**Product**

A six-axis industrial arm with a vacuum gripper that picks up, turns and stacks door leaves.

**Who needs it**

- Door factories, where two people now lift each leaf between press, paint line and pallet.
- Line builders buy most arms and fit them to floors and tools that already exist. The factory's own fitters look after them.

**Goals and targets**

- Carry 150 kg, gripper included, at 3.2 m reach to the wrist centre.
- Handle leaves of 2,100 × 800 × 55 mm and up to 40 kg, flat or upright.
- Top speeds of axes 1 to 6, reached briefly: 100, 90, 90, 170, 120 and 190°/s.
- The bare arm swings through at least 300°.
- Return to a taught place within 0.1 mm at the tool flange, from any side.
- Keep hold of the leaf if the vacuum supply fails.

**Limits**

- Mass with gripper: at most 1,700 kg, for a 2 t hoist.
- Footprint: at most 1,150 × 800 mm.
- Fine wood dust all day.

**Must fit**

- Floor plates with eight M24 bolts on an 800 mm circle, in pairs 15° apart on the diagonals.
- Tools to ISO 9409-1-160-11-M12.
- The standard cabinet (3 × 400 V drives, 24 V) and a blower that gives 35 kPa of vacuum.

**Safety**

- ISO 10218-1.
- Mechanical stops must halt the three main axes at full speed and load.
- Each axis can be freed by hand control when the drives are off.

**Volume, price and maker**

- 1,500 a year.
- Middle price: cost matters, but a standing line costs the buyer more.
- The maker builds robots, with its own iron foundry and machine shop. Its sand moulds part on one plane only, and it can't grind gear teeth.

---

## What 150 kg at 3.2 m asks

The worst case is the arm stretched forward. The payload then hangs 3.08 m ahead of the shoulder: 150 × 9.81 × 3.08 = 4,530 N m. With the arm's own mass I estimate 13.7 kN m. At the elbow the payload gives 150 × 9.81 × 1.80 = 2,650 N m, and about 4,630 with forearm and wrist.

The links follow from the reach. The shoulder stands 320 mm ahead of the swing axis. The lower arm is 1,280 mm long, and the forearm's axis runs 200 mm above the elbow, with the wrist centre 1,592.5 mm out. At 85° of lean the reach is 320 + 1,275 + 1,605 = 3,200 mm.

## Holding up the shoulder

| Option | Result |
|---|---|
| Motor and reducer alone | 13.7 kN m against 6.4 from the main motor: over twice the drive |
| Counterweight 0.8 m behind the axis | 7,900 / (9.81 × 0.8) = 1,000 kg, which breaks the mass limit |
| Spring balancer | chosen |

Three nested springs pull on the lower arm 172 mm from its axis. They give 22 kN upright and 138 N/mm. At full lean the rod is drawn out 178 mm, so 46.6 kN × 0.170 m = 7.9 kN m comes back. An estimated 5,760 N m is left for the drive. Neighbouring springs are wound in opposite hands, and each stands on its own step.

## Where the wrist motors go

Motors behind the elbow would keep the wrist light. They need concentric shafts through a long forearm, and bevel gears at the wrist. Motors in the wrist weigh 10 and 5 kg, and cost the elbow (10 × 1.28 + 5 × 1.60) × 9.81 = 204 N m, about 4% of its rating. I take that, and the forearm's hollow middle is free for cables.

Axes 4 and 5 use spur trains of our own. They share every gear but the last wheel and leave axis 4 open in the middle. The price is play, as the teeth are hobbed to size and not ground after hardening.

## Six drives against their loads

| Axis | Motor, N m × ratio | Rated, N m | Asked |
|---|---|---|---|
| 1 | 28 × 198 | 3,900 (reducer) | payload inertia 150 × 3.4² = 1,730 kg m²; 7,800 N m at peak |
| 2 | 28 × 270 | 6,400 | 5,760 |
| 3 | 28 × 250 | 4,900 (reducer) | 4,630 |
| 4 | 14 × 172 | 1,300 (gears) | 736, load 300 mm beyond the flange |
| 5 | 10 × 139 | 1,150 (gears) | 736, the same |
| 6 | 5.5 × 131 | 600 | 40 kg leaf 160 mm off axis: 63 |

Axis 2, for example, has 28 × 270 × 0.85 = 6,430 N m. The cycloidal reducers of axes 1, 2, 3 and 6 contain the main bearings, so no slewing ring is needed. The forearm turns in two taper roller bearings. The wrist's fork has deep-groove ball bearings, since tapers would turn the gears' radial force into a thrust on its cheeks.

## Castings from one parting plane

Base, frame, lower arm and the arm's housings are hollow, so they are built up from core packages that need only one parting. The lower arm's walls are 10 mm, the frame's upright 14 mm. Most machined faces get 4 mm of stock, and large fitted bores are cast in. The forearm is two turned castings bolted together, whose walls thicken toward collar and flanges so that the iron there can feed them.

| Pieces | Material | Process |
|---|---|---|
| Base, frame, lower arm, elbow and tilt housings, forearm | ductile iron | sand cast, machined |
| Wrist housing | aluminium A356, to spare the elbow | sand cast, machined |
| Gear and cable covers, tilt hood | aluminium A356 | gravity die cast |
| Gears and pinion shafts | 16MnCr5 | turned, hobbed, case hardened, seats ground |
| Stop, pivot and eye pins, tool flange | 42CrMo4 | turned |
| Rod eye | 42CrMo4 | drop forged |
| Springs | spring steel | hot coiled |
| Board cover, connector box | DC01 | laser cut; box bent and welded |
| Gripper frame | S235 | sawn tube and laser-cut plate, welded |
| Suction plates | aluminium 6061-T6 | laser cut, tapped |

Motors, reducers, bearings, seals, dampers, valves and clamps are bought.

## Stops that bend

A stiff stop would pass a full-speed blow into the castings. Each main axis instead has a renewable steel pin that bends. Axis 2's is 48 mm thick. It yields fully at 750 × 47.9³ / 6 / 130 = 106 kN, and over 40 mm takes 4.2 kJ, the estimated energy of a loaded run-in. Axis 1's takes an estimated 5.7 kJ over 58 mm; axis 3's blow has still to be worked out. Polyurethane buffers take light contacts.

Backward, axis 2 stops at 50° of lean. The pin meets the steel core of the frame's rear buffer at 53°, and 40 mm of bend, 262 mm from the axis, take the arm on by 40 / 262 rad = 8.7°, to 62°. It would reach the balancer's can at about 67°. With a stop at 65° it would strike the can before the pin yields.

## Gripping a leaf

Four foam pads have about 17,100 mm² each inside their lips: 4 × 17,100 × 0.035 = 2,390 N, six times a 40 kg leaf. Held upright, with an assumed friction of 0.5, that is 1,200 N against 392. At the 25 kPa that frees the lift it is 1,710 N flat and 855 upright.

The column is also the manifold. A non-return valve keeps the vacuum if blower or hose fails, and a flow valve shuts off any uncovered pad. Each pad has a switch set to 25 kPa, and all four must close before the lift. A paddle, bolted to the stop beam by two links, stands beyond one end of the leaf and above it; a plain tail beam runs out toward the other.

## Cables through turning joints

One harness rises through the hollow first axis. A mast on the frame gives it 0.54 m to twist in: 170 / 0.54 = 315°/m, of the 320 that the cables bear. Through the forearm it has 1.35 m for 300°. Vacuum hose, air hose and switch cables run through the lower arm and along the forearm.

The frame's upright is a sealed room for the measurement board and the brake release board, with gasket, glands and plugs. Six guarded keys free one brake each. So that they also free someone pinned in a power cut, a 24 V buffer battery of 1.2 Ah is to come with the arm, be fitted at the cabinet and feed the keys' line alone; it isn't among the model's pieces yet. If so fast a draw yields only half its charge, it still gives their 1 A for 0.6 h.

## Assembly and service

1. Bolt reducer 1 and the stop under the frame, lower them on the base, and add motor 1.
2. Fit reducer 2, motor 2 and the lower arm, then the balancer, which is built in a press.
3. Build elbow and wrist on the bench, and bolt the elbow with the forearm's rear half to the lower arm, then add the front half. Wheels and inner rings go on the gear shafts first, so no pressing force passes through a bearing.
4. Draw in the harness, close the split clamps and glands, and bolt on the wrist.
5. Fit covers, gripper and hoses.

Gear covers have jacking threads, and pivot and eye pins have grease nipples. Reducer 6 is greased for life; the other gearboxes have oil plugs.

## Check against the brief

| Target | Verdict |
|---|---|
| 150 kg at 3.2 m | To be checked by weighing the links. Centred on the flange, the load asks an estimated 5,760 of 6,400 and 4,630 of 4,900 N m. Centred 300 mm beyond, it asks 5,080 of axis 3, whose reducer is rated for a life at a mean of 90°/s; at half that it bears a fifth more, 4,900 × 1.2 = 5,880 N m |
| Leaf flat and upright | Flat met at rest: 1,710 N against 392. Upright, the grip bears 855 / 40 = 21 m/s², gravity included; the arm's hardest braking has to be worked out against that, and friction on fresh paint to be tested |
| Speeds | To be tested; the fastest motor turns at 170 / 6 × 172 = 4,870 rpm |
| Swing 300° | Met: 340° bare; hoses and gripper allow less |
| 0.1 mm from any side | **Missed**: axis 5's 5.4 minutes of play move the flange 0.3 mm. From one side only: to be tested. The controller therefore ends every move with each axis turning the same way as when the place was taught. Better gearing alone won't do: axis 1 may have only 0.1 / 3,400 rad = 0.1 minute, where cycloidal reducers commonly have up to 1. How to measure each axis behind its gears, as finely as that, has still to be worked out; the model has no such encoders |
| Leaf held if supply fails | Valves fitted; holding time to be tested |
| 1,700 kg | Met: 1,335 kg specified; a sum of the pieces gives nearer 1,470, so the first arm is to be weighed |
| Footprint | Met: 1,004 × 720 mm |
| Floor, flange, cabinet, blower | Met: eight holes on 800 mm, in pairs 15° apart; eleven M12 on 160 mm; 400 V motors, 24 V brakes; six times the leaf's weight at 35 kPa |
| Dust | Sealed; to be tested. The gripper's valves have no filter, and dust could hold them open: each pad needs one |
| Stops, ISO 10218-1 | To be tested, and the standard's other demands checked together with the cabinet's stop circuit; backward on axis 2 the pin has bent fully at 62°, and the arm would reach the balancer at 67° |
| Freeing each axis | Drives off, met: a key for each brake, which draws at most 0.9 A of the line's 1 A. In a power cut, open until the buffer battery is added |
| 1,500 a year | Processes chosen for it; capacity to be tested |
| Middle price | Not costed |

Weak spots, all still open:

- With 150 kg centred 300 mm beyond the flange, axis 2 needs an estimated 5,760 + 150 × 9.81 × 0.3 = 6,200 of its 6,400 N m, so the links must be weighed before release; if they are too heavy, the balancer needs stiffer springs. The controller holds axis 3 to a mean of 45°/s with such loads, to spare its reducer.
- A long leaf can reach the frame, so the controller must bar those poses; whether press, paint line and pallet then stay in reach has to be worked out.
- The harness has under 2% of twist in hand on axis 1, and none once the stop pin has bent. It needs some 50 mm more free length, say by a higher mast: 170 / 0.59 = 288°/m.

The links' weights, the missed 0.1 mm from any side, the harness's length, the buffer battery, the pads' filters and the tests of the stops and of the one-sided approach hold up the arm's release.

design.py (build123d, millimetres) builds the pieces and their assembly, and ends with product, the parts list, where each made piece names the folder of its shop programs. Its other words: bodies: what moves as one, the first standing still; joins: how the copies of a body hold; joints: a tree, each at 0 in the pose drawn; loops: pins that close a linkage; couples: gears, screws, belts and cables; springs: their two ends; cables: drawn only; order: each copy with the way it comes from, and how far; show: about six seconds of the product at work; stands: false if it is held, hung or bolted down; mounted: what a wall, door or bench holds; yearly: how many are made in a year; spec: the ratings, loads, sizes and flows of such a product; drives: what moves each axis; tools: tool points with their payload; unit: two parts of one bought reducer or screw; harnesses: wires and cables with their ends, holds and runs, cut to length. Part 1 of 6:

FILE: design.py
"""Six-axis handling robot, 150 kg at 3.2 m, with a vacuum gripper for door leaves.

Each link is drawn about its own axis with x forward, y to the robot's left and z up.
"""

import math
from collections import namedtuple

from build123d import *


# ---------------------------------------------------------------- Axes
SHOULDER = (320, 780)  # axis 2: ahead of axis 1, above the floor
LOWER_ARM, ELBOW_RISE, FOREARM, WRIST_LENGTH = 1280, 200, 1592.5, 200
SWING, LEAN, ELBOW_ANGLE = -29, 42, -2.5
BEND, TURN = 90 - LEAN - ELBOW_ANGLE, SWING
STOCK = 4  # machining stock on castings
DRAFT, CORE_PRINT = 0.02, 70  # the slope of a flange's faces on a split pattern; the length of its core prints
FIT = 0.06  # play of a spigot in its register
PRESS = 0.02  # interference of a small press fit; large ones have twice that
ALLOY_PRESS = 0.05  # of a small bearing in aluminium, which grows away from it when warm
LEAD, BREAK = 1, 0.5  # lead-in chamfer; chamfer of a cut edge that a hand meets
GASKET, GASKET_SET = 2, 1.7  # rubber sheet, free and squeezed
GLAND, GLAND_WALL = 63, 10  # the hole of a split cable gland; the cast wall that holds one
PITCH = {3: 0.5, 4: 0.7, 5: 0.8, 6: 1, 8: 1.25, 10: 1.5, 12: 1.75, 16: 2, 18: 1.5, 33.25: 2.309, 36: 2}
G1_PIPE, OIL_PLUG, PLUG_SEAT = 33.25, 18, 26  # ISO 228 G1; DIN 908 M18x1.5, and its spot face
TAP_DRILL = {3: 2.5, 4: 3.3, 5: 4.2, 6: 5, 8: 6.8, 10: 8.5, 12: 10.2, 16: 14, 18: 16.5, 33.25: 31, 36: 34}
CLEAR = {3: 3.4, 4: 4.5, 5: 5.5, 6: 6.6, 8: 9, 10: 11, 12: 13.5, 16: 17.5}
CUT = Mode.SUBTRACT

# ---------------------------------------------------------------- Drawing aids
# Across an axis, places are (y, z) for X, (x, z) for Y and (x, y) for Z; a level is measured along it.
# A machined feature runs from start, where the tool enters, to end.
Flat = namedtuple("Flat", "name axis outline start end rim", defaults=[0])  # rim: only a band this wide is metal
Bore = namedtuple("Bore", "name axis places d start end hole fit", defaults=[0, False])  # hole: open in its floor
Holes = namedtuple("Holes", "name axis places d start end kind", defaults=["drill"])  # or "tap", "ream", "sink"
Groove = namedtuple("Groove", "name axis places d start end")  # in the wall of a bore
Bevel = namedtuple("Bevel", "name axis outline start end opening")  # a broken edge round a face, or round an opening in it
Mouths = namedtuple("Mouths", "name axis places d start end rim", defaults=[False])  # the broken edges of round holes, or of a round face's rim
CENTRE = [(0, 0)]


def point(axis, at, level):
    return Vector({"X": (level, *at), "Y": (at[0], level, at[1]), "Z": (*at, level)}[axis])


def seat(axis, at, level, way=1, spin=0):
    """A place whose z points along the axis (way 1) or against it (way -1)."""
    return Plane(point(axis, at, level), point(axis, (1, 0), 0), point(axis, (0, 0), way)).location * Rot(0, 0, spin)


def across(axis, level):
    return seat(axis, (0, 0), level, -1 if axis == "Y" else 1)


def polar(radius, angle, about=(0, 0)):
    return about[0] + radius * math.cos(math.radians(angle)), about[1] + radius * math.sin(math.radians(angle))


def ring(circle, count, first=0, about=(0, 0)):
    return [polar(circle / 2, first + 360 * k / count, about) for k in range(count)]


def oblong(u0, u1, v0, v1, r):
    return [(u1 - r, v0 + r, r), (u1 - r, v1 - r, r), (u0 + r, v1 - r, r), (u0 + r, v0 + r, r)]


def square(side, r, about=(0, 0)):
    return oblong(about[0] - side / 2, about[0] + side / 2, about[1] - side / 2, about[1] + side / 2, r)


def grown(circles, by):
    return [(u, v, r + by) for u, v, r in circles]


def belt_arcs(circles):
    """Start, middle and end of each arc of a belt laid anticlockwise round circles (u, v, radius)."""
    leaves = [math.degrees(math.atan2(b[1] - a[1], b[0] - a[0]) - math.acos((a[2] - b[2]) / math.dist(a[:2], b[:2])))
              for a, b in zip(circles, circles[1:] + circles[:1])]
    return [[polar(c[2], leaves[k - 1] + share * ((leaves[k] - leaves[k - 1]) % 360), c) for share in (0, 0.5, 1)] for k, c in enumerate(circles)]


def belt(circles):
    """The sketch inside that belt."""
    arcs = belt_arcs(circles)
    with BuildSketch(mode=Mode.PRIVATE) as sketch:
        with BuildLine():
            for arc, following in zip(arcs, arcs[1:] + arcs[:1]):
                ThreePointArc(*arc)
                Line(arc[2], following[0])
        make_face()
    return sketch.face()


def spaced(circles, count, first=0.0):
    """Places at even steps along a belt, from where it crosses the +u axis."""
    rim = belt(circles).outer_wire()
    start = rim.param_at_point(rim.closest_points(Edge.make_line((0, 0), (2000, 0)))[0])
    return [(round(p.X, 1), round(p.Y, 1)) for p in (rim.position_at((start + (k + first) / count) % 1) for k in range(count))]


def contour(corners):
    """A sketch through corners (u, v) or (u, v, fillet radius)."""
    with BuildSketch(mode=Mode.PRIVATE) as sketch:
        Polygon(*[c[:2] for c in corners], align=None)
        for u, v, r in (c for c in corners if len(c) == 3):
            fillet(sketch.vertices().sort_by_distance((u, v, 0))[0], r)
    return sketch.face()


def slab(axis, sketch, start, end, mode=Mode.ADD):
    return extrude(across(axis, start) * sketch, abs(end - start), dir=point(axis, (0, 0), end - start).normalized(), mode=mode)


def rod(axis, d, start, end, places=CENTRE, mode=Mode.ADD):
    with Locations(*[seat(axis, at, (start + end) / 2) for at in places]):
        Cylinder(d / 2, abs(end - start), mode=mode)


def turned(axis, profile, at=(0, 0), mode=Mode.ADD, seam=0):
    """Revolves corners (radius, level) about an axis."""
    place = seat(axis, at, 0, spin=seam)
    revolve(place * Plane.XZ.location * contour(profile), Axis.Z.located(place), mode=mode)


def lofted(axis, rows, mode=Mode.ADD, ruled=False):
    """Lofts through rows (level, circles of a belt)."""
    return loft([across(axis, level) * belt(circles) for level, circles in rows], ruled=ruled, mode=mode)


def way_of(cut):
    return 1 if cut.start > cut.end else -1


def is_cored(cut):
    return isinstance(cut, Bore) and cut.fit and cut.d >= 100 and abs(cut.end - cut.start) > 2 * STOCK


def drilled(cut):
    """Diameter and full depth of the drill for a hole."""
    depth = abs(cut.end - cut.start)
    if cut.kind == "tap":
        return TAP_DRILL[cut.d], depth + 2 * PITCH[cut.d]
    return (cut.d - 0.15, depth + 1) if cut.kind == "ream" else (cut.d, depth)


def core_out(cuts):
    """Large bores are cast in, with stock on wall and floor."""
    for cut in filter(is_cored, cuts):
        floor = cut.end + way_of(cut) * STOCK * (cut.hole < cut.d)
        rod(cut.axis, cut.d - 2 * STOCK, cut.start + way_of(cut) * (STOCK + 1), floor, cut.places, CUT)


def broken_edge(axis, outline, level, way, opening=False):
    return Bevel("edge break", axis, outline, level, level - way * BREAK, opening)


def broken_mouths(axis, places, d, level, way):
    return Mouths("edge break", axis, places, d, level, level - way * BREAK)


def countersunk(axis, places, d, level, way):
    return broken_mouths(axis, places, d, level, way)._replace(name="countersink")


def broken_rim(axis, d, level, way):
    return broken_mouths(axis, CENTRE, d, level, way)._replace(rim=True)


def recessed(name, axis, places, d, start, end):
    """Recesses in a flat face, with their mouths broken."""
    recess = Bore(name, axis, places, d, start, end)
    return [recess, broken_mouths(axis, places, d, start, way_of(recess))]


def plate_edges(outline, thickness):
    return [broken_edge("Z", outline, thickness, 1), broken_edge("Z", outline, 0, -1)]


def bevel_chip(cut):
    """The ring that a bevel takes off."""
    above, below = cut.start + way_of(cut) * BREAK, cut.end - way_of(cut) * BREAK
    into = BREAK if cut.opening else -BREAK
    with BuildPart(mode=Mode.PRIVATE) as chip:
        if not cut.opening:
            slab(cut.axis, belt(grown(cut.outline, 2 * BREAK)), above, below)
        lofted(cut.axis, [(above, grown(cut.outline, 2 * into)), (below, grown(cut.outline, -into))], Mode.ADD if cut.opening else CUT, True)
    return chip.part


def machine(cuts, place=Location()):
    tools = []
    for cut in cuts:
        if isinstance(cut, Flat):
            tools.append(slab(cut.axis, belt(cut.outline), cut.start + way_of(cut), cut.end, Mode.PRIVATE))
            continue
        if isinstance(cut, Bevel):
            tools.append(bevel_chip(cut))
            continue
        r, depth = cut.d / 2, abs(cut.end - cut.start)
        if isinstance(cut, Bore):
            side = [(r + LEAD + 0.5, 0.5), (r, -LEAD)] if cut.fit else [(r, 0.5)]
            side += [(r, -depth), (0, -depth)]
        elif isinstance(cut, Groove):
            side = [(r, 0), (r, -depth), (0, -depth)]
        elif isinstance(cut, Mouths) and cut.rim:
            side = [(r + 2 * depth, 0.5), (r + 2 * depth, -3 * depth), (r - depth - 0.2, 0.2), (0, 0.2)]
        elif isinstance(cut, Mouths):
            side = [(r + depth + 0.5, 0.5), (r - depth, -2 * depth), (0, -2 * depth)]
        else:
            d, deep = drilled(cut)
            side = [(r, 0.5), (r, -depth), (d / 2, -depth), (d / 2, -deep)] if cut.kind == "tap" else [(r, 0.5), (r, -deep)]
            side += [(0, -deep - d / 2 * math.tan(math.radians(31 if cut.kind == "sink" else 20 * (d <= 25))))]
        tool = revolve(Plane.XZ * contour([(0, 0.5), *side]), Axis.Z, mode=Mode.PRIVATE)
        tools += [seat(cut.axis, at, cut.start, way_of(cut)) * tool for at in cut.places]
    if tools:
        add([place * tool for tool in tools], mode=CUT)


def finished(blank, cuts, clamps=()):
    with BuildPart() as piece:
        add(blank)
        machine(cuts)
        for clamp in clamps:
            machine([clamp_threads(clamp)], clamp.seat)
    return piece.part


def lathed(profile, cuts=()):
    with BuildPart() as piece:
        turned("Z", profile)
        machine(cuts)
    return piece.part


def sleeve(bore, outside, length):
    with BuildPart() as piece:
        with BuildSketch():
            Circle(outside / 2)
            Circle(bore / 2, mode=CUT)
        extrude(amount=length)
    return piece.part


def plate(outline, thickness, *holes):
    """A flat piece with holes (diameter, places)."""
    with BuildPart() as piece:
        with BuildSketch():
            add(outline)
            for d, places in holes:
                with Locations(*places):
                    Circle(d / 2, mode=CUT)
        extrude(amount=thickness, dir=(0, 0, 1))
    return piece.part


# ---------------------------------------------------------------- Drive sizes
Motor = namedtuple("Motor", "side length pilot circle screw shaft reach socket kw torque brake kg")  # torque: lasting, at standstill
MAIN_MOTOR = Motor(180, 295, 130, 200, 12, 32, 60, 267, 5, 28, 40, 26)
ROLL_MOTOR = Motor(140, 270, 110, 165, 8, 32, 30, 245, 3, 14, 16, 15)
BEND_MOTOR = Motor(140, 175, 110, 165, 8, 32, 30, 140, 2.2, 10, 16, 10)
TURN_MOTOR = Motor(100, 160, 80, 115, 6, 16, 32, 85, 1.5, 5.5, 8, 5)
# Levels run from the output face toward the motor.
Reducer = namedtuple("Reducer", "carrier case flange under seat length motor case_holes case_screw out_holes out_screw ratio torque kg")
MOTOR_1_ANGLE = 137.5
REDUCER_1 = Reducer(340, 400, 470, 92, 130, 145, 225, ring(438, 24, MOTOR_1_ANGLE + 7.5)[1:-1], 12, ring(290, 18), 16, 52, 3900, 96)
REDUCER_2 = Reducer(290, 340, 400, 72, 110, 135, 200, ring(372, 32, 5.625), 12, ring(216, 18, 10), 16, 270, 7000, 83)
REDUCER_3 = Reducer(230, 270, 320, 62, 100, 120, 235, ring(296, 24, 7.5), 12, ring(186, 16, 11.25), 16, 250, 4900, 48)
REDUCER_6 = Reducer(120, 150, 192, 18, 40, 60, 81, ring(172, 16, 11.25), 8, ring(76, 8, 22.5), 12, 131, 600, 9)
REGISTER = 6  # depth of the recess that centres a reducer's output

# Each gear is thinned by its backlash. The 0.12 of a wrist mesh bears 0.16 of radial error; the quench, the centres, the registers and 20 K of warmth add up to 0.13,
#   as each bore and seat is ground true to its hardened teeth. That leaves 4.4 minutes of arc of play at axis 4 and 5.4 at axis 5.
# The shop has no tooth grinder: the teeth are hobbed to size, where a gear works would grind them after hardening
Gear = namedtuple("Gear", "module teeth shift backlash", defaults=[0, 0.06])
CENTRE_GEAR, SWING_PINION = Gear(3, 122, backlash=0.1), Gear(3, 32, backlash=0.1)
MOTOR_PINION, FIRST_WHEEL = Gear(1.5, 15, 0.3), Gear(1.5, 97, -0.3)
SECOND_PINION, SECOND_WHEEL = Gear(2, 17), Gear(2, 86)
THIRD_PINION, ROLL_WHEEL, BEND_WHEEL = Gear(3, 16, 0.3), Gear(3, 84, -0.3), Gear(3, 68, -0.3)
GEAR_WALL, GEAR_ROOM = 28, 69  # motor seat to the gear room's floor; floor to the cover's bosses
# Each shaft floats between the lips of two cylindrical roller bearings, which come apart: the inner rings are pressed on at the bench and pass the neighbouring wheel,
#   the outer rings keep the rollers. At peak torque the most loaded one, an NJ 206, carries 17 kN of the 36 that it bears at rest.
Roller = namedtuple("Roller", "name bore outside width raceway lip rib roller proud grams")  # proud: of its seat's face
THIRD_ROLLER, SECOND_ROLLER = Roller("NJ 206", 30, 62, 16, 37.5, 41.2, 52.5, 10, 1.5, 200), Roller("NJ 204", 20, 47, 14, 26.5, 29.7, 38.8, 9, 2, 110)
SHAFT_FLOAT = 0.4


def centres(a, b):
    return a.module * (a.teeth + b.teeth) / 2


def shaft_places(wheel, angles):
    """Third shaft, second shaft and motor of a spur train, from the output axis."""
    third = polar(centres(wheel, THIRD_PINION), angles[0])
    second = polar(centres(SECOND_WHEEL, SECOND_PINION), angles[1], third)
    return third, second, polar(centres(FIRST_WHEEL, MOTOR_PINION), angles[2], second)


ROLL_ANGLES, BEND_ANGLES = (-12, 60, -84), (180, 180, 180)
ROLL_SHAFTS, BEND_SHAFTS = shaft_places(ROLL_WHEEL, ROLL_ANGLES), shaft_places(BEND_WHEEL, BEND_ANGLES)
MOTOR_1_AT = polar(centres(CENTRE_GEAR, SWING_PINION), MOTOR_1_ANGLE)


def motor_holes(motor, at=(0, 0)):
    return ring(motor.circle, 4, 45, at)


def motor_room(motor, at=(0, 0)):
    return square(motor.side + (8 if motor is MAIN_MOTOR else 16), 32, at)


def motor_seat(motor, axis, at, level, way, passage, wall, cast_open=False):
    hole = (passage - 2 * STOCK) * cast_open
    return [Flat("motor seat", axis, motor_room(motor, at), level + way * STOCK, level),
            Bore("motor pilot", axis, [at], motor.pilot, level, level - way * 5, hole, True),
            Bore("pinion passage", axis, [at], passage, level - way * 5, level - way * (wall + 2), hole),
            Holes("motor screws", axis, motor_holes(motor, at), motor.screw, level, level - way * (1.5 * motor.screw + 2), "tap")]


def bearing_seats(axis, shafts, level, way, press=ALLOY_PRESS):
    """The blind seats of a spur train's two shafts, each with a relief under inner ring and cage."""
    cuts = []
    for at, bearing in zip(shafts, (THIRD_ROLLER, SECOND_ROLLER)):
        d, depth = bearing.outside - press, bearing.width - bearing.proud + SHAFT_FLOAT / 2
        cuts += [Bore("bearing seat", axis, [at], d, level, level - way * depth, fit=True),
                 Bore("relief", axis, [at], bearing.outside - 7, level - way * depth, level - way * (depth + 2.5))]
    return cuts


def tooling_holes(axis, places, start, end, *recesses, wide=16):
    """They hold a casting down while it is machined; recesses (start, end) sink the screws' heads under a face that is cut."""
    return [*(Holes("tooling holes", axis, places, wide, *span, "sink") for span in recesses), Holes("tooling holes", axis, places, 6.6, start, end)]


def zero_mark(axis, at, level, way=1):
    """One of a pair of reamed holes on the two sides of a joint; at the axis's zero they stand in line and take the calibration gauge."""
    return Holes("zero mark", axis, [at], 6, level, level - way * 7, "ream")


def spot_tapped(name, axis, places, thread, level, way, depth, proud=STOCK):
    """Tapped holes, each in a spot face."""
    return [Bore(name + " spot face", axis, places, PLUG_SEAT if thread == OIL_PLUG else 30, level + way * proud, level),
            Holes(name, axis, places, thread, level, level - way * depth, "tap")]


def drill_point(cut):
    """The cone that the jig's drill leaves under a large reamed hole."""
    d, depth = drilled(cut)
    return Holes("drill point", cut.axis, cut.places, d, cut.start, cut.start - way_of(cut) * depth, "sink")


# ---------------------------------------------------------------- Harness clamps
# Block clamps DIN 3015-1 hold the harness on both sides of each joint. Two M6 screws draw the halves shut and onto the seat,
# whose x lies along the harness.
Block = namedtuple("Block", "group length height spacing grip screw")
Clamp = namedtuple("Clamp", "block bore seat")
SMALL_BLOCK, MIDDLE_BLOCK, LARGE_BLOCK, BLOCK_WIDTH = Block(1, 37, 27, 20, 18, 30), Block(2, 42, 33, 26, 23, 35), Block(4, 59, 42, 40, 30, 40), 30


def block_screws(block):
    return ring(block.spacing, 2, 90)


def block_outline(block, run_on=0):
    return oblong(-BLOCK_WIDTH / 2, BLOCK_WIDTH / 2 + run_on, -block.length / 2, block.length / 2, 3)


def clamp_threads(clamp):
    return Holes("clamp screws", "Z", block_screws(clamp.block), 6, 0, -14, "tap")


def clamp_pad(clamp, depth, run_on=0):
    """The cast pad under a clamp."""
    add(clamp.seat * slab("Z", belt(grown(block_outline(clamp.block, run_on), 3)), 0, -depth, Mode.PRIVATE))


# ---------------------------------------------------------------- Base
BASE_FRONT, BASE_REAR, BASE_HALF, BASE_TOP = 377, -627, 360, 282
DECK, DECK_UNDER, FOOT_HEIGHT = 160, 135, 45
BASE_CEILING, DENTS = 139, 24  # the deck's underside at its rim; dents round the shoulder
DECK_TAPER = 255, 320  # the deck is thick round the reducer, whose tilting moment bends it, and thins toward its rim between these radii
FLOOR_HOLES = ring(800, 4, 37.5) + ring(800, 4, 52.5)  # for M24 floor bolts
DRAIN_HOLES = ring(480, 8, 22.5)
NECK_END, NECK_HALF, NECK_LOW, NECK_TOP = -390, 167, 22, 200
NECK_GAP, BOX_PLAY = 5, 0.2  # between the box and the raw neck; between its cheeks and the milled pads
BOX_PAD, BOX_SCREWS = oblong(NECK_END, -350, 88, 180, 6), [(-366, 102), (-366, 166)]
BASE_CLAMP = Clamp(LARGE_BLOCK, 30, seat("Z", (-230, 0), 70, -1))
STOP_LUG_TOP = 240
OIL_PORT, OIL_DRAIN, OIL_WAY, DRAIN_SEAT = (0, 108), (0, 147.5), 12, 354  # reducer 1 drains down through the deck and out to the left
CABLE_TUBE = 110
BASE_CUTS = [
    *[Flat("foot", "Z", square(220, 30, (sx * 275, sy * 265)), -STOCK, 0) for sx in (1, -1) for sy in (1, -1)],
    Bore("screw seat", "Z", CENTRE, 330, DECK_UNDER - STOCK, DECK_UNDER, 100),
    Bore("guide sleeve bore", "Z", [polar(400, 45), polar(400, -45)], 45, 0, 20, fit=True),
    Bore("reducer register", "Z", CENTRE, REDUCER_1.carrier, DECK + REGISTER, DECK, 100, True),
    Bore("cable tube bore", "Z", CENTRE, CABLE_TUBE, DECK, DECK_UNDER - STOCK - 1, CABLE_TUBE, True),
    Holes("reducer screws", "Z", REDUCER_1.out_holes, CLEAR[16], DECK, DECK_UNDER - 2),
    *recessed("washer seat", "Z", FLOOR_HOLES, 52, FOOT_HEIGHT + STOCK, FOOT_HEIGHT),
    *[Flat("box pad", "Z", oblong(NECK_END - 14, -336, y - 12, y + 12, 11), 182, 86) for y in (NECK_HALF - BOX_PLAY + 12, BOX_PLAY - NECK_HALF - 12)],
    Bore("floor bolt hole", "Z", FLOOR_HOLES, 30, FOOT_HEIGHT, -0.5),
    Holes("oil port", "Z", [OIL_PORT], OIL_WAY - 2, DECK, OIL_DRAIN[1]),
    Holes("drain plug", "Y", [OIL_DRAIN], OIL_PLUG, DRAIN_SEAT, DRAIN_SEAT - 16, "tap"),
    Holes("oil way", "Y", [OIL_DRAIN], TAP_DRILL[OIL_PLUG], DRAIN_SEAT - 19, OIL_PORT[1] - 2, "sink"),
    zero_mark("Y", (0, BASE_TOP - 12), 289),
    *tooling_holes("Z", DRAIN_HOLES, 153, DECK_UNDER - 2 * STOCK),
    *[Holes("box screws", "Y", BOX_SCREWS, 8, s * NECK_HALF, s * (NECK_HALF - 18), "tap") for s in (1, -1)]]


def base_casting():
    half, top = NECK_HALF - NECK_GAP, NECK_TOP - NECK_GAP
    with BuildPart() as base:
        turned("Z", [(0, 16), (BASE_HALF - 2, 16), (BASE_HALF - 4, 105, 150), (330, 190, 25), (290, 206, 14), (288, BASE_TOP, 4), (0, BASE_TOP)], seam=180)
        slab("X", belt(oblong(-half, half, NECK_LOW, top, 14)), NECK_END, -220)
        slab("Y", belt(BOX_PAD), -NECK_HALF - 3, NECK_HALF + 3)
        for sx, sy in ((1, 1), (-1, 1), (-1, -1), (1, -1)):
            foot = [(170, 176, 20), (BASE_FRONT, 176, 20), (BASE_FRONT, 265, 40), (282, BASE_HALF, 40), (170, BASE_HALF, 20)]
            slab("Z", contour([(sx * x, sy * y, r) for x, y, r in foot]), -STOCK, FOOT_HEIGHT + STOCK)
        turned("Z", [(0, -10), (344, -10), (343, 104, 60), (334, BASE_CEILING, 10), (DECK_TAPER[1], BASE_CEILING, 40), (DECK_TAPER[0], DECK_UNDER - STOCK), (0, DECK_UNDER - STOCK)], mode=CUT, seam=180)
        turned("Z", [(0, DECK + REGISTER), (182, DECK + REGISTER), (196, 153, 10), (300, 153, 10), (300, 178, 10), (275, 192, 14), (275, 290), (0, 290)], mode=CUT)
        slab("X", belt(oblong(14 - half, half - 14, NECK_LOW + 12, 130, 12)), NECK_END - 1, -250, CUT)
        slab("X", belt(oblong(14 - half, half - 14, 100, top - 14, 12)), NECK_END - 1, -340, CUT)
        turned("Y", [(0, 168), (15, 168), (15, 290), (19, 305), (19, DRAIN_SEAT, 3), (0, DRAIN_SEAT)], OIL_DRAIN)
        with PolarLocations(0, 4, 45):  # ribs from the deck to the feet
            add(extrude(Plane.XZ * contour([(185, 145), (185, 125), (325, 25), (348, 25), (348, 100), (335, 145)]), 7, both=True, mode=Mode.PRIVATE))
        with Locations(*[(*at, 178) for at in ring(684, DENTS, 180 / DENTS) if at[0] > -290]):
            Cone(15, 22, 56, mode=CUT)
        for at in ring(560, DENTS):  # the shoulder is cored out between the dents, so that it is an even ring
            if at[0] > -230 and math.dist(at, (0, 280)) > 1:
                turned("Z", [(0, 154), (33, 154, 8), (30, 182, 8), (0, 182)], at, CUT)
        lofted("Z", [(170, oblong(-348, -280, -33, 33, 8)), (STOP_LUG_TOP, oblong(-346, -280, -26, 26, 8))])  # stop lug of axis 1
        slab("Z", belt(oblong(-310, -262, -34, 34, 8)), 146, 204)  # it stands on the deck
        clamp_pad(BASE_CLAMP, 72)
        rod("Z", CABLE_TUBE - 2 * STOCK, 100, 200, mode=CUT)
    return base.part


def make_base():
    return finished(base_casting(), BASE_CUTS, [BASE_CLAMP])


# ---------------------------------------------------------------- Frame
FRAME_SEAT, FRAME_ROOF, FRAME_DECK, MOTOR_1_SEAT = DECK + REDUCER_1.seat, 356, 372, DECK + REDUCER_1.motor
ARM_FACE = -50  # y of reducer 2's output
OIL_ROOM, OIL_ROOM_ROUND = 222, 18  # the radius of the room under the roof; its wall carries the ears and the upright, and blends into the roof all round, past motor 1 too
UPRIGHT_WALL, MOTOR_1_PASSAGE, MOTOR_2_PASSAGE = 14, 112, 70
SHOULDER_SEAT, MOTOR_2_SEAT, FRAME_SIDE = ARM_FACE + REDUCER_2.seat, ARM_FACE + REDUCER_2.motor, 224
PIVOT, BALANCER_Y, EAR_IN, EAR_OUT = (-349, 638), -194, 196, 240  # the ears' faces, from the balancer's middle
PIVOT_PIN, PIVOT_HEAD, PIVOT_SCREWS, EAR_CORE = 50, 96, ring(74, 4, 45), 52
# The stop pin bends freely in the boss's wide mouth, and is gripped from its root on
STOP_PIN_AT, STOP_PIN, STOP_MOUTH, STOP_ROOT, STOP_SOCKET, STOP_BOSS = (328, 0), 50, 358, 410, 120, 48
STOP_SCREW = (0, STOP_ROOT + 75)
STOP_BORE = Holes("stop pin bore", "Z", [STOP_PIN_AT], STOP_PIN, STOP_ROOT, STOP_ROOT + STOP_SOCKET, "ream")
DAMPER_RADIUS, DAMPER_SEAT, DAMPER, DAMPER_PIN, DAMPER_SOCKET = 262, 10, 64, 40, 64
DAMPER_LUGS = (-6, -19), (151, 164)  # the angles of each lug's damper and tooling hole; at the rear one the stop pin bends fully before the arm reaches the balancer's can
SHOULDER_DAMPERS = [polar(DAMPER_RADIUS, a, SHOULDER) for a, _ in DAMPER_LUGS]
MARK_RISE = 20  # of axis 2's zero marks, which clear the front damper
BOARD_COVER = [(322, 654, 22), (138, 654, 22), (130, 408, 22), (218, 408, 22), (326, 458, 22)]
BOARD_PAD = grown(BOARD_COVER, 2)
BOARD_COVER_SCREWS = [(330, 662), (130, 662), (122, 530), (122, 400), (222, 397), (336, 452), (335, 560), (230, 665)]
BOARD_OPENING = [(290, 626, 30), (168, 626, 30), (162, 442, 30), (212, 442, 30), (268, 488, 52)]  # widely rounded where the upright is pulled
BRACKET_TURN, BRACKET_SEAT, BRACKET_SCREWS = -20, 382, [(112, -42), (188, -42)]  # the harness bracket stands on two bosses
BRACKET_BOSSES = [polar(math.hypot(u, v), math.degrees(math.atan2(v, u)) + BRACKET_TURN) for u, v in BRACKET_SCREWS]
SIDE_CLAMP = Clamp(MIDDLE_BLOCK, 16, seat("Y", (76, 578), 228, 1, -60))
FRAME_FIXINGS, FIXING_SEAT = [(12, 415), (70, 415)], 220
# The upright is the boards' sealed room: the harness enters and leaves it by glands in the floors of two blind recesses
CABLE_WINDOW, WINDOW_FLOOR, WINDOW_GLAND = oblong(162, 262, 436, 532, 44), 48, (212, 486)
CABLE_SLOT, SLOT_FLOOR, SLOT_GLAND = [(156, 472, 34), (156, 568, 34)], 84, (156, 505)
# Each tooling hole in the slanting wall starts on the flat floor of a cast pocket, ends on a boss inside, and takes a plug
UPRIGHT_TOOLING, TOOLING_POCKET, TOOLING_BOSS = [((168 + 28 * k, z), y - 16 * k) for z, y in ((422, 14), (552, 52)) for k in range(3)], 18, 32


def ear_cuts(side):
    inner, outer = BALANCER_Y + side * EAR_IN, BALANCER_Y + side * EAR_OUT
    return [*recessed("pin head recess", "Y", [PIVOT], PIVOT_HEAD + 2, outer, outer - side * 12),
            Bore("pin bore", "Y", [PIVOT], PIVOT_PIN + 10, outer - side * 12, inner - side * 2, EAR_CORE, True),
            Holes("pin screws", "Y", [(PIVOT[0] + u, PIVOT[1] + v) for u, v in PIVOT_SCREWS], 6, outer - side * 12, outer - side * 28, "tap")]


FRAME_CUTS = [
    Bore("reducer 1 seat", "Z", CENTRE, 488, FRAME_SEAT - STOCK, FRAME_SEAT, 390),
    Bore("reducer 1 register", "Z", CENTRE, REDUCER_1.case, FRAME_SEAT, FRAME_SEAT + 17, 380, True),
    Holes("reducer 1 screws", "Z", REDUCER_1.case_holes, 12, FRAME_SEAT, FRAME_SEAT + 26, "tap"),
    Bore("seal seat", "Z", CENTRE, 130, FRAME_ROOF, FRAME_ROOF + 13, 112, True),
    STOP_BORE,
    *motor_seat(MAIN_MOTOR, "Z", MOTOR_1_AT, MOTOR_1_SEAT, 1, MOTOR_1_PASSAGE, 30, True),
    *spot_tapped("oil plug", "Z", [(-40, -150), (60, -140)], OIL_PLUG, FRAME_DECK - 2, 1, 18, 2),
    Holes("bracket screws", "Z", BRACKET_BOSSES, 8, BRACKET_SEAT, BRACKET_SEAT - 16, "tap"),
    Bore("reducer 2 seat", "Y", [SHOULDER], 408, SHOULDER_SEAT - STOCK, SHOULDER_SEAT, 330),
    Bore("reducer 2 register", "Y", [SHOULDER], REDUCER_2.case, SHOULDER_SEAT, SHOULDER_SEAT + 27, 320, True),
    Holes("reducer 2 screws", "Y", [(SHOULDER[0] + u, SHOULDER[1] + v) for u, v in REDUCER_2.case_holes], 12, SHOULDER_SEAT, SHOULDER_SEAT + 26, "tap"),
    Bore("damper seat", "Y", SHOULDER_DAMPERS, DAMPER + 4, DAMPER_SEAT - STOCK, DAMPER_SEAT),
    Holes("damper pins", "Y", SHOULDER_DAMPERS, DAMPER_PIN, DAMPER_SEAT, DAMPER_SEAT + DAMPER_SOCKET + 1, "ream"),
    countersunk("Y", SHOULDER_DAMPERS, DAMPER_PIN, DAMPER_SEAT + DAMPER_SOCKET, 1),
    *ear_cuts(-1),
    *motor_seat(MAIN_MOTOR, "Y", SHOULDER, MOTOR_2_SEAT, 1, MOTOR_2_PASSAGE, 30, True),
    *spot_tapped("oil plug", "Y", [polar(135, 90, SHOULDER), polar(135, -65, SHOULDER)], OIL_PLUG, MOTOR_2_SEAT, 1, 34),
    Flat("board cover face", "Y", grown(BOARD_COVER, 6), FRAME_SIDE + STOCK, FRAME_SIDE, 48),
    broken_edge("Y", BOARD_PAD, FRAME_SIDE, 1),
    Holes("board cover screws", "Y", BOARD_COVER_SCREWS, 6, FRAME_SIDE, FRAME_SIDE - 15, "tap"),
    Holes("equipment fixings", "Y", FRAME_FIXINGS, 10, FIXING_SEAT, FIXING_SEAT - 15, "tap"),
    *ear_cuts(1),
    Holes("stop pin screw", "X", [STOP_SCREW], 8, STOP_PIN_AT[0] + STOP_BOSS, STOP_PIN_AT[0] + 14, "tap"),
    Holes("gland hole", "Y", [WINDOW_GLAND], GLAND, WINDOW_FLOOR + GLAND_WALL, WINDOW_FLOOR - 1),
    Holes("gland hole", "X", [SLOT_GLAND], GLAND, SLOT_FLOOR, SLOT_FLOOR + GLAND_WALL + 1),
    zero_mark("Y", (0, FRAME_SEAT + 14), 300),
    zero_mark("X", (-24, SHOULDER[1] + MARK_RISE), SHOULDER[0] + 224),
    *tooling_holes("Z", [polar(262, a) for a in (-25, -33, -42, -50, 75, 85, 95, 105, 203, 208, 213, 218)], FRAME_DECK, 340),
    *tooling_holes("Y", [polar(250, a, SHOULDER) for _, a in DAMPER_LUGS], DAMPER_SEAT - STOCK, DAMPER_SEAT + DAMPER_SOCKET + 4),
    *[cut for at, y in UPRIGHT_TOOLING for cut in tooling_holes("Y", [at], y, y + UPRIGHT_WALL + 1)]]


def upright_rows(wall=0):
    """Height, rear, front and the inner face's front corner."""
    rows = [(300, -70, 204, -48), (350, -66, 262, -45), (395, -52, 322, -38), (445, -28, 356, -30), (540, 22, 388, -26), (660, 84, 462, -24), (770, 124, 505, -20)]
    return [(z, grown([(x1 - 40, y + 36, 36), (x1 - 36, 179, 36), (x0 + 36, 179, 36), (x0 + 36, 146, 36), (x0 + 0.75 * (x1 - x0), y + 36, 36)], -wall)) for z, x0, x1, y in rows]


def upright_room():
    with BuildPart(mode=Mode.PRIVATE) as room:
        lofted("Z", upright_rows(UPRIGHT_WALL))
        split(bisect_by=Plane.XY.offset(FRAME_DECK - 2))
        slab("Y", belt(grown(CABLE_WINDOW, GLAND_WALL)), -60, WINDOW_FLOOR + GLAND_WALL, CUT)
        slab("X", belt(grown(CABLE_SLOT, GLAND_WALL + 4)), -60, SLOT_FLOOR + GLAND_WALL, CUT)
        for at, y in UPRIGHT_TOOLING:
            rod("Y", TOOLING_BOSS, -60, y + UPRIGHT_WALL, [at], CUT)
    return room.part


def frame_casting():
    right, left = BALANCER_Y - EAR_IN, BALANCER_Y + EAR_IN
    with BuildPart() as frame:
        lofted("Z", upright_rows())
        add(upright_room(), mode=CUT)
        slab("Y", belt(CABLE_WINDOW), -60, WINDOW_FLOOR, CUT)
        slab("X", belt(CABLE_SLOT), -60, SLOT_FLOOR, CUT)
        for at, y in UPRIGHT_TOOLING:
            rod("Y", TOOLING_POCKET, -60, y, [at], CUT)
        turned("Z", [(0, FRAME_SEAT - STOCK), (240, FRAME_SEAT - STOCK), (244, FRAME_SEAT + 1), (300, FRAME_SEAT + 1, 4), (300, 345, 20), (275, FRAME_DECK, 20), (0, FRAME_DECK)], seam=MOTOR_1_ANGLE)
        lofted("Z", [(318, oblong(-150, 120, -255, -170, 36)), (385, oblong(-235, 85, -325, -225, 32)), (455, oblong(-305, -55, -396, -335, 24)),
                     (540, oblong(-372, -205, right - 38, right + 6, 17)), (PIVOT[1], oblong(-408, -290, right - 41, right - 3, 15))])
        lofted("Z", [(335, oblong(-280, -130, -16, 48, 24)), (440, oblong(-318, -175, -4, 46, 20)),
                     (540, oblong(-376, -222, left, left + 42, 17)), (PIVOT[1], oblong(-408, -290, left + 3, left + 41, 15))])
        for side in (1, -1):
            inner, outer = BALANCER_Y + side * EAR_IN, BALANCER_Y + side * EAR_OUT
            turned("Y", [(0, inner), (66, inner, 4), (66, outer, 10), (0, outer)], PIVOT)
            rod("Y", EAR_CORE, inner - side * STOCK, outer + side * STOCK, [PIVOT], CUT)
        turned("Z", [(246, 280), (284, 280), (282, 342, 14), (248, 352, 10)], mode=CUT, seam=MOTOR_1_ANGLE)
        lofted("Z", [(FRAME_SEAT + 3, square(132, 60, MOTOR_1_AT)), (352, square(184, 34, MOTOR_1_AT)), (MOTOR_1_SEAT + STOCK, square(182, 33, MOTOR_1_AT))], ruled=True)
        turned("Z", [(180, 328), (OIL_ROOM, 328, 8), (OIL_ROOM, FRAME_ROOF, OIL_ROOM_ROUND), (180, FRAME_ROOF)], mode=CUT, seam=MOTOR_1_ANGLE)
        turned("Z", [(0, 360), (84, 360), (74, MOTOR_1_SEAT), (0, MOTOR_1_SEAT)])
        for at in BRACKET_BOSSES:
            turned("Z", [(0, 360), (19, 360), (16, BRACKET_SEAT), (0, BRACKET_SEAT)], at)
        stop_boss = ((STOP_MOUTH, STOP_BOSS - 10, 280), (STOP_ROOT - 10, STOP_BOSS, 290), (440, STOP_BOSS, 302), (STOP_ROOT + STOP_SOCKET + 4, STOP_BOSS, 302), (568, STOP_BOSS - 14, 308))
        lofted("Z", [(z, [(*STOP_PIN_AT, r), (back, 0, 34)]) for z, r, back in stop_boss], ruled=True)
        lofted("Z", [(356, [(250, -96, 8), (250, -10, 8)]), (578, [(386, -27, 8), (386, 24, 8)])], ruled=True)  # buttress from the deck to the drum
        turned("Y", [(0, -36), (224, -36, 6), (226, 70, 120), (198, 221, 12), (0, 221)], SHOULDER, seam=90)
        for a, b in DAMPER_LUGS:
            lug = [(*polar(DAMPER_RADIUS, a, SHOULDER), 42), (*polar(250, b, SHOULDER), 32), (*polar(206, (2 * a + b) / 3, SHOULDER), 56)]
            slab("Y", belt(lug if b > a else lug[::-1]), DAMPER_SEAT - STOCK, DAMPER_SEAT + DAMPER_SOCKET)
        turned("Y", [(0, MOTOR_2_SEAT + STOCK), (166, MOTOR_2_SEAT + STOCK, 10), (176, 230), (0, 230)], SHOULDER, CUT, 90)
        slab("Y", belt(BOARD_PAD), 186, FRAME_SIDE + STOCK)
        slab("Y", belt(oblong(170, 345, 600, 677, 22)), MOTOR_2_SEAT, 200)
        slab("Y", belt(BOARD_OPENING), 170, 240, CUT)
        clamp_pad(SIDE_CLAMP, 34)
        for at in FRAME_FIXINGS:
            turned("Y", [(0, 194), (18, 194), (14, FIXING_SEAT, 3), (0, FIXING_SEAT)], at)
        turned("Y", [(0, -60), (212, -60), (208, SHOULDER_SEAT - STOCK, 3), (162, SHOULDER_SEAT - STOCK), (162, 100, 4), (206, 100, 10), (198, 138, 10), (150, 138, 6), (145, 121, 6), (0, 121)], SHOULDER, CUT, 90)
        turned("Z", [(0, 280), (192, 280), (192, FRAME_ROOF, 4), (57, FRAME_ROOF), (57, 400), (0, 400)], mode=CUT)
        rod("Z", MOTOR_1_PASSAGE, 312, 358, [MOTOR_1_AT], CUT)
        rod("Z", MOTOR_1_PASSAGE - 2 * STOCK, 358, MOTOR_1_SEAT + STOCK, [MOTOR_1_AT], CUT)
        rod("Y", MOTOR_2_PASSAGE - 2 * STOCK, 121, MOTOR_2_SEAT + STOCK, [SHOULDER], CUT)
        rod("Z", STOP_PIN + 10, STOP_MOUTH - 1, STOP_ROOT, [STOP_PIN_AT], CUT)
        rod("Z", STOP_PIN - 2 * STOCK, STOP_ROOT, STOP_BORE.end, [STOP_PIN_AT], CUT)
        core_out(FRAME_CUTS)
    return frame.part


def make_frame():
    return finished(frame_casting(), [*FRAME_CUTS, drill_point(STOP_BORE)], [SIDE_CLAMP])


# ---------------------------------------------------------------- Lower arm
# Height, back, front, outer face, inner face.
ARM_ROWS = [(0, -186, 190, -278, -56), (120, -158, 190, -279, -56), (260, -116, 176, -279, -58), (400, -112, 163, -284, -70),
            (540, -123, 152, -296, -94), (690, -133, 144, -314, -127), (840, -140, 138, -331, -163), (990, -143, 135, -341, -190), (1135, -145, 136, -345, -203), (LOWER_ARM, -146, 144, -345, -209)]
ARM_WALL, HUB_PLATE, HUB_HOLE, HUB_MOUTH = 10, 25, 132, -283
ELBOW_FACE, ELBOW_HUB = -235, (0, LOWER_ARM)  # y of reducer 3's output
EYE_AT, EYE_PIN, EYE_HEAD, EYE_SCREWS = (-168, -36), 45, 82, ring(68, 3, 12)
EYE_SHANK, EYE_TIP, EYE_HEAD_SEAT, EYE_SPACER_SEAT = 55, 40, -278, -162.9  # the pin's two other steps, and the faces that its head and its spacer lie on
# The rod's slot has round ends, as the hub's shell carries the arm's bending and twist past them; round the eye it keeps its full width
EYE_SLOT, EYE_SLOT_ROUND, EYE_ROOM = (BALANCER_Y - 34, BALANCER_Y + 34), 30, 134
EYE_TIP_BORE = Holes("eye pin bore", "Y", [EYE_AT], EYE_TIP, EYE_SPACER_SEAT, -133, "ream")
# The stop pin of axis 2 stands in a bulkhead that joins the outer wall to both flanks, and swings free in a slot of the inner wall
ARM_STOP_AT, ARM_STOP, ARM_STOP_ROOT, ARM_STOP_SOCKET, ARM_STOP_SCREW, BULKHEAD = (0, DAMPER_RADIUS), 48, -153, 94, -267, 18
ARM_STOP_BORE = Holes("stop pin bore", "Y", [ARM_STOP_AT], ARM_STOP, ARM_STOP_ROOT, ARM_STOP_ROOT - ARM_STOP_SOCKET, "ream")
ARM_WINDOWS, HUB_TOOLING = (560, 808), ring(162, 6)
HUB_CLAMP = Clamp(LARGE_BLOCK, 28, seat("Y", (90, DAMPER_RADIUS), ARM_STOP_ROOT, 1, -90))
WINDOW_CLAMP = Clamp(LARGE_BLOCK, 28, seat("Y", (0, 700), -122, 1, -90) * Rot(0, 10, 0))  # well under the gear case's sweep
ARM_CLAMPS, ELBOW_DAMPER_RADIUS = [HUB_CLAMP, WINDOW_CLAMP], 200
ELBOW_DAMPER, ELBOW_DAMPER_SEAT = (0, LOWER_ARM - ELBOW_DAMPER_RADIUS), -197
# The stop pin of axis 3 carries that damper. It stands in a post that joins both walls and the hub, and bends freely in the post's wide mouth
ELBOW_STOP, ELBOW_STOP_ROOT, ELBOW_STOP_SOCKET, ELBOW_STOP_MOUTH, ELBOW_POST, ELBOW_POST_ENDS = 40, -254, 70, 52, 90, (-338, -204)
ELBOW_STOP_BORE = Holes("elbow stop bore", "Y", [ELBOW_DAMPER], ELBOW_STOP, ELBOW_STOP_ROOT, ELBOW_STOP_ROOT - ELBOW_STOP_SOCKET, "ream")
ARM_EARTH, ARM_EARTH_SEAT = (66, 800), -146
ARM_FIXINGS = [((80, 205), -279), ((5, 500), -292), ((22, 690), -313), ((62, 690), -313), ((-45, 975), -340), ((35, 975), -340)]
ARM_BOSSES = [((x, z), y) for z, y, *pair in ((480, -78, -45, 85), (640, -110, -45, 85), (985, -180, -62, 62)) for x in pair]

LOWER_ARM_CUTS = [
    Bore("shoulder hub face", "Y", CENTRE, 400, ARM_FACE + REGISTER + STOCK, ARM_FACE + REGISTER, 270),
    Bore("reducer 2 register", "Y", CENTRE, REDUCER_2.carrier, ARM_FACE + REGISTER, ARM_FACE, 130, True),
    broken_mouths("Y", CENTRE, HUB_HOLE, ARM_FACE, 1),
    Holes("reducer 2 screws", "Y", REDUCER_2.out_holes, CLEAR[16], ARM_FACE, ARM_FACE - HUB_PLATE - 6),
    Bore("reducer 3 register", "Y", [ELBOW_HUB], REDUCER_3.carrier, ELBOW_FACE + REGISTER, ELBOW_FACE, fit=True),
    Holes("reducer 3 screws", "Y", [(u, LOWER_ARM + v) for u, v in REDUCER_3.out_holes], CLEAR[16], ELBOW_FACE, ELBOW_FACE - HUB_PLATE - 2),
    Bore("damper seat", "Y", [ELBOW_DAMPER], DAMPER + 14, ELBOW_DAMPER_SEAT + STOCK + 1, ELBOW_DAMPER_SEAT),
    Bore("elbow stop mouth", "Y", [ELBOW_DAMPER], ELBOW_STOP_MOUTH, ELBOW_DAMPER_SEAT, ELBOW_STOP_ROOT),
    ELBOW_STOP_BORE,
    *spot_tapped("earth screw", "Y", [ARM_EARTH], 6, ARM_EARTH_SEAT, 1, 14),
    zero_mark("X", (ARM_FACE - 6, MARK_RISE), 194),
    zero_mark("X", (-216, LOWER_ARM), -154, -1),
    ARM_STOP_BORE,
    Holes("key holes", "Y", ring(LARGE_BLOCK.spacing, 2, 0, (HUB_CLAMP.seat.position.X, DAMPER_RADIUS)), 12, -56, -72),
    Bore("screw seat", "Y", CENTRE, 246, ARM_FACE - HUB_PLATE - STOCK, ARM_FACE - HUB_PLATE, 130),
    broken_mouths("Y", CENTRE, HUB_HOLE, ARM_FACE - HUB_PLATE, -1),
    countersunk("Y", HUB_TOOLING, 20, ARM_FACE - HUB_PLATE, -1),
    *recessed("screw head recess", "Y", [(u, LOWER_ARM + v) for u, v in REDUCER_3.out_holes], 26, ELBOW_FACE - HUB_PLATE - 17, ELBOW_FACE - HUB_PLATE),
    *recessed("pin head recess", "Y", [EYE_AT], EYE_HEAD + 4, -290, EYE_HEAD_SEAT),
    Bore("eye pin passage", "Y", [EYE_AT], EYE_SHANK - 1, EYE_HEAD_SEAT, EYE_SPACER_SEAT),
    Bore("eye pin bore", "Y", [EYE_AT], EYE_SHANK, EYE_HEAD_SEAT, BALANCER_Y - 30, fit=True),
    EYE_TIP_BORE,
    Holes("eye pin screws", "Y", [(EYE_AT[0] + u, EYE_AT[1] + v) for u, v in EYE_SCREWS], 6, EYE_HEAD_SEAT, EYE_HEAD_SEAT + 16, "tap"),
    Bore("screw head recess", "Y", [ARM_STOP_AT], 26, -280, ARM_STOP_SCREW),
    broken_mouths("Y", [ARM_STOP_AT], 26, ARM_ROWS[2][3], -1),
    Holes("stop pin screw", "Y", [ARM_STOP_AT], CLEAR[12], ARM_STOP_SCREW, ARM_STOP_BORE.end),
    *[Holes("dress pack fixing", "Y", [at], 12, y - 4, y + 20, "tap") for at, y in ARM_FIXINGS],
    *[Holes("dress pack fixing", "Y", [at], 10, y, y - 14, "tap") for at, y in ARM_BOSSES],
    *tooling_holes("Y", ring(80, 2, 0, ELBOW_HUB), ELBOW_FACE + REGISTER, -296, (ELBOW_FACE + REGISTER, ELBOW_FACE - 8), wide=20),
    *tooling_holes("Y", HUB_TOOLING, ARM_FACE + REGISTER, -84, (ARM_FACE + REGISTER, ARM_FACE - 5), (ARM_FACE - HUB_PLATE - STOCK, ARM_FACE - HUB_PLATE + 5), wide=20)]


def arm_rows(wall=0):
    rows = []
    for z, x0, x1, y0, y1 in ARM_ROWS:
        r, wide, deep = 22, 38, 0.19 * (y1 - y0)  # the corners are chamfered and rounded
        a, b, c, d = x0 + r, x1 - r, y0 + r, y1 - r
        corners = [(b - wide, c), (b, c + deep), (b, d - deep), (b - wide, d), (a + wide, d), (a, d - deep), (a, c + deep), (a + wide, c)]
        rows.append((z, [(x, y, r - wall) for x, y in corners]))
    return rows


def eye_slot():
    """The room that the balancer's eye and rod sweep."""
    throat = polar(60, 22, EYE_AT)
    with BuildPart(mode=Mode.PRIVATE) as slot:
        slab("Y", contour([polar(260, 113, throat), polar(260, 113, polar(150, 202, throat)), polar(260, 291, polar(150, 202, throat)), polar(260, 291, throat), throat]), *EYE_SLOT)
        fillet(slot.edges().filter_by(Plane.XZ).sort_by_distance(point("Y", throat, BALANCER_Y))[:4], EYE_SLOT_ROUND)
        rod("Y", EYE_ROOM, *EYE_SLOT, [EYE_AT])
    return slot.part


def lower_arm_casting():
    hub, top = ARM_FACE + REGISTER + STOCK, ELBOW_FACE + REGISTER
    with BuildPart() as arm:
        lofted("Z", arm_rows())
        turned("Y", [(0, hub), (194, hub), (198, -150, 80), (146, HUB_MOUTH, 8), (0, HUB_MOUTH)], seam=-90)
        add(lofted("Z", arm_rows(ARM_WALL), Mode.PRIVATE).solid().split(Plane.XY.offset(138)), mode=CUT)
        turned("Y", [(100, -70), (180, -70, 12), (182, -150, 60), (137, -267, 10), (100, -267)], mode=CUT, seam=-90)
        turned("Y", [(0, -204), (154, -204, 5), (152, -352, 7), (0, -352)], ELBOW_HUB, seam=90)
        lofted("Y", [(-290, [(*EYE_AT, 47), (-100, 10, 62)]), (-280, [(*EYE_AT, 50), (-100, 10, 80)]), (-120, [(*EYE_AT, 50), (-100, 10, 84)]), (-100, [(-150, -32, 36), (-100, 10, 70)])], ruled=True)
        rod("Y", 290, hub, ARM_FACE - HUB_PLATE - STOCK)
        turned("Y", [(0, -30), (137, -30), (137, hub - STOCK), (HUB_HOLE / 2, hub - STOCK), (HUB_HOLE / 2, ARM_FACE - HUB_PLATE - STOCK), (126, ARM_FACE - HUB_PLATE - STOCK), (126, -276, 10), (136, -296), (0, -296)], mode=CUT, seam=-90)
        slab("Z", belt(oblong(-85, 140, -262, -92, 45)), 20, 150, CUT)  # the hub opens into the arm
        slab("Z", belt([(90, -244, 22), (123, -244, 22), (154, -208, 22), (154, -136, 22), (90, -136, 22)]), 14, 150, CUT)  # and is cored out under the front flank
        turned("Y", [(0, -195), (141, -195), (140, top, 3), (0, top)], ELBOW_HUB, CUT, 90)
        turned("Y", [(0, -292), (62, -292, 8), (74, -277, 5), (118, -277, 6), (122, -305, 4), (134, -308, 4), (139, -360), (0, -360)], ELBOW_HUB, CUT, 90)
        for way_out in (oblong(-100, -36, -333, -278, 24), oblong(40, 80, -327, -283, 16)):  # the vacuum hose's, behind the stop pin's post, and the two thin lines' ahead of it
            slab("Z", belt(way_out), LOWER_ARM - 175, LOWER_ARM - 68, CUT)
        slab("Y", belt([(-170, 50, 10), (-144, 84, 20)]), -215, -125)  # the cheeks' boss joins the shell behind the slot's upper end
        add(eye_slot(), mode=CUT)
        rod("Y", 56, *EYE_SLOT, [(-122, 14)], CUT)
        rod("Y", EYE_SHANK - 5, EYE_SPACER_SEAT - 3, -150, [EYE_AT])
        for z in ARM_WINDOWS:
            slab("Y", belt([(0, z - 22, 32), (0, z + 22, 32)]), -200, -60, CUT)
        bulkhead = [(-110, ARM_STOP_ROOT), (-110, -221), (-66, -274), (126, -274), (170, -221), (170, ARM_STOP_ROOT)]
        slab("Z", contour(bulkhead), DAMPER_RADIUS - BULKHEAD / 2, DAMPER_RADIUS + BULKHEAD / 2)
        rod("Y", 2 * ARM_STOP, -274, ARM_STOP_ROOT, [ARM_STOP_AT])
        flange = [(-109, -30), (0, -62, 60), (167, -24), (167, 24), (0, 62, 60), (-109, 30)]
        slab("Y", contour([(x, DAMPER_RADIUS + z, *r) for x, z, *r in flange]), ARM_STOP_ROOT, ARM_STOP_ROOT - BULKHEAD)
        rod("Y", ARM_STOP - 2 * STOCK, ARM_STOP_ROOT, ARM_STOP_BORE.end, [ARM_STOP_AT], CUT)
        slab("Y", belt([(-14, DAMPER_RADIUS, 27), (14, DAMPER_RADIUS, 27)]), -80, -50, CUT)
        for clamp in ARM_CLAMPS:
            clamp_pad(clamp, 20)
        slab("Y", belt([(*ELBOW_DAMPER, ELBOW_POST / 2), (0, LOWER_ARM - 170, 26)]), *ELBOW_POST_ENDS)
        rod("Y", DAMPER + 8, ELBOW_STOP_ROOT, ELBOW_DAMPER_SEAT + STOCK, [ELBOW_DAMPER])
        for at, y in [*ARM_BOSSES, (ARM_EARTH, ARM_EARTH_SEAT + STOCK)]:
            turned("Y", [(0, y - 24), (19, y - 24), (14, y, 3), (0, y)], at)
    return arm.part


def make_lower_arm():
    return finished(lower_arm_casting(), [*LOWER_ARM_CUTS, drill_point(EYE_TIP_BORE), drill_point(ARM_STOP_BORE), drill_point(ELBOW_STOP_BORE)], ARM_CLAMPS)


# ---------------------------------------------------------------- Elbow housing, about the forearm's axis
AXIS_3 = (0, -ELBOW_RISE)
ELBOW_SEAT, MOTOR_3_SEAT = ELBOW_FACE + REDUCER_3.seat, ELBOW_FACE + REDUCER_3.motor
NOSE, MOTOR_4_SEAT, CASE_JOINT, COVER_CROWN = 250, -115, -190, -238
ROLL_FLOOR = MOTOR_4_SEAT - GEAR_WALL
GEAR_CASE = [(0, 0, 160), (*ROLL_SHAFTS[0], 119), (244, -62, 54), (*ROLL_SHAFTS[1], 101), (22, 42, 136)]
CASE_RIM, NOSE_RIM = 24, 256
CASE_SCREWS, CASE_DOWELS = spaced(grown(GEAR_CASE, -13), 14, 0.5), spaced(grown(GEAR_CASE, -13), 14)[1::6][:2]
FRONT_BEARING, REAR_BEARING = 190, -85  # the outer rings' backs
FRONT_SHOULDER, REAR_SHOULDER = 197, 179  # the bores behind them, which clear the roller cages
MARK_SCREWS, MARK_SEAT = [(205, -30), (205, 30)], 138
ELBOW_CLAMP = Clamp(LARGE_BLOCK, 28, seat("Y", polar(195, 216, AXIS_3), -30, 1, -36) * Rot(0, -20, 0))
EQUIPMENT_FIXINGS, SPINE_RIB = [(150, y) for y in (-68, -24, 24, 68)], 45
TOOLING_LUGS, CASE_LUGS = (-22, 235), [((40, -172), (34, -130)), ((225, -145), (205, -100))]  # angles; eyes and roots
STOP_LUGS = (-3, 1, 140, 46), (73, -1, 185, 26)  # of axis 3: the angle of the nose, the way that the tail runs, and the place and radius of the root
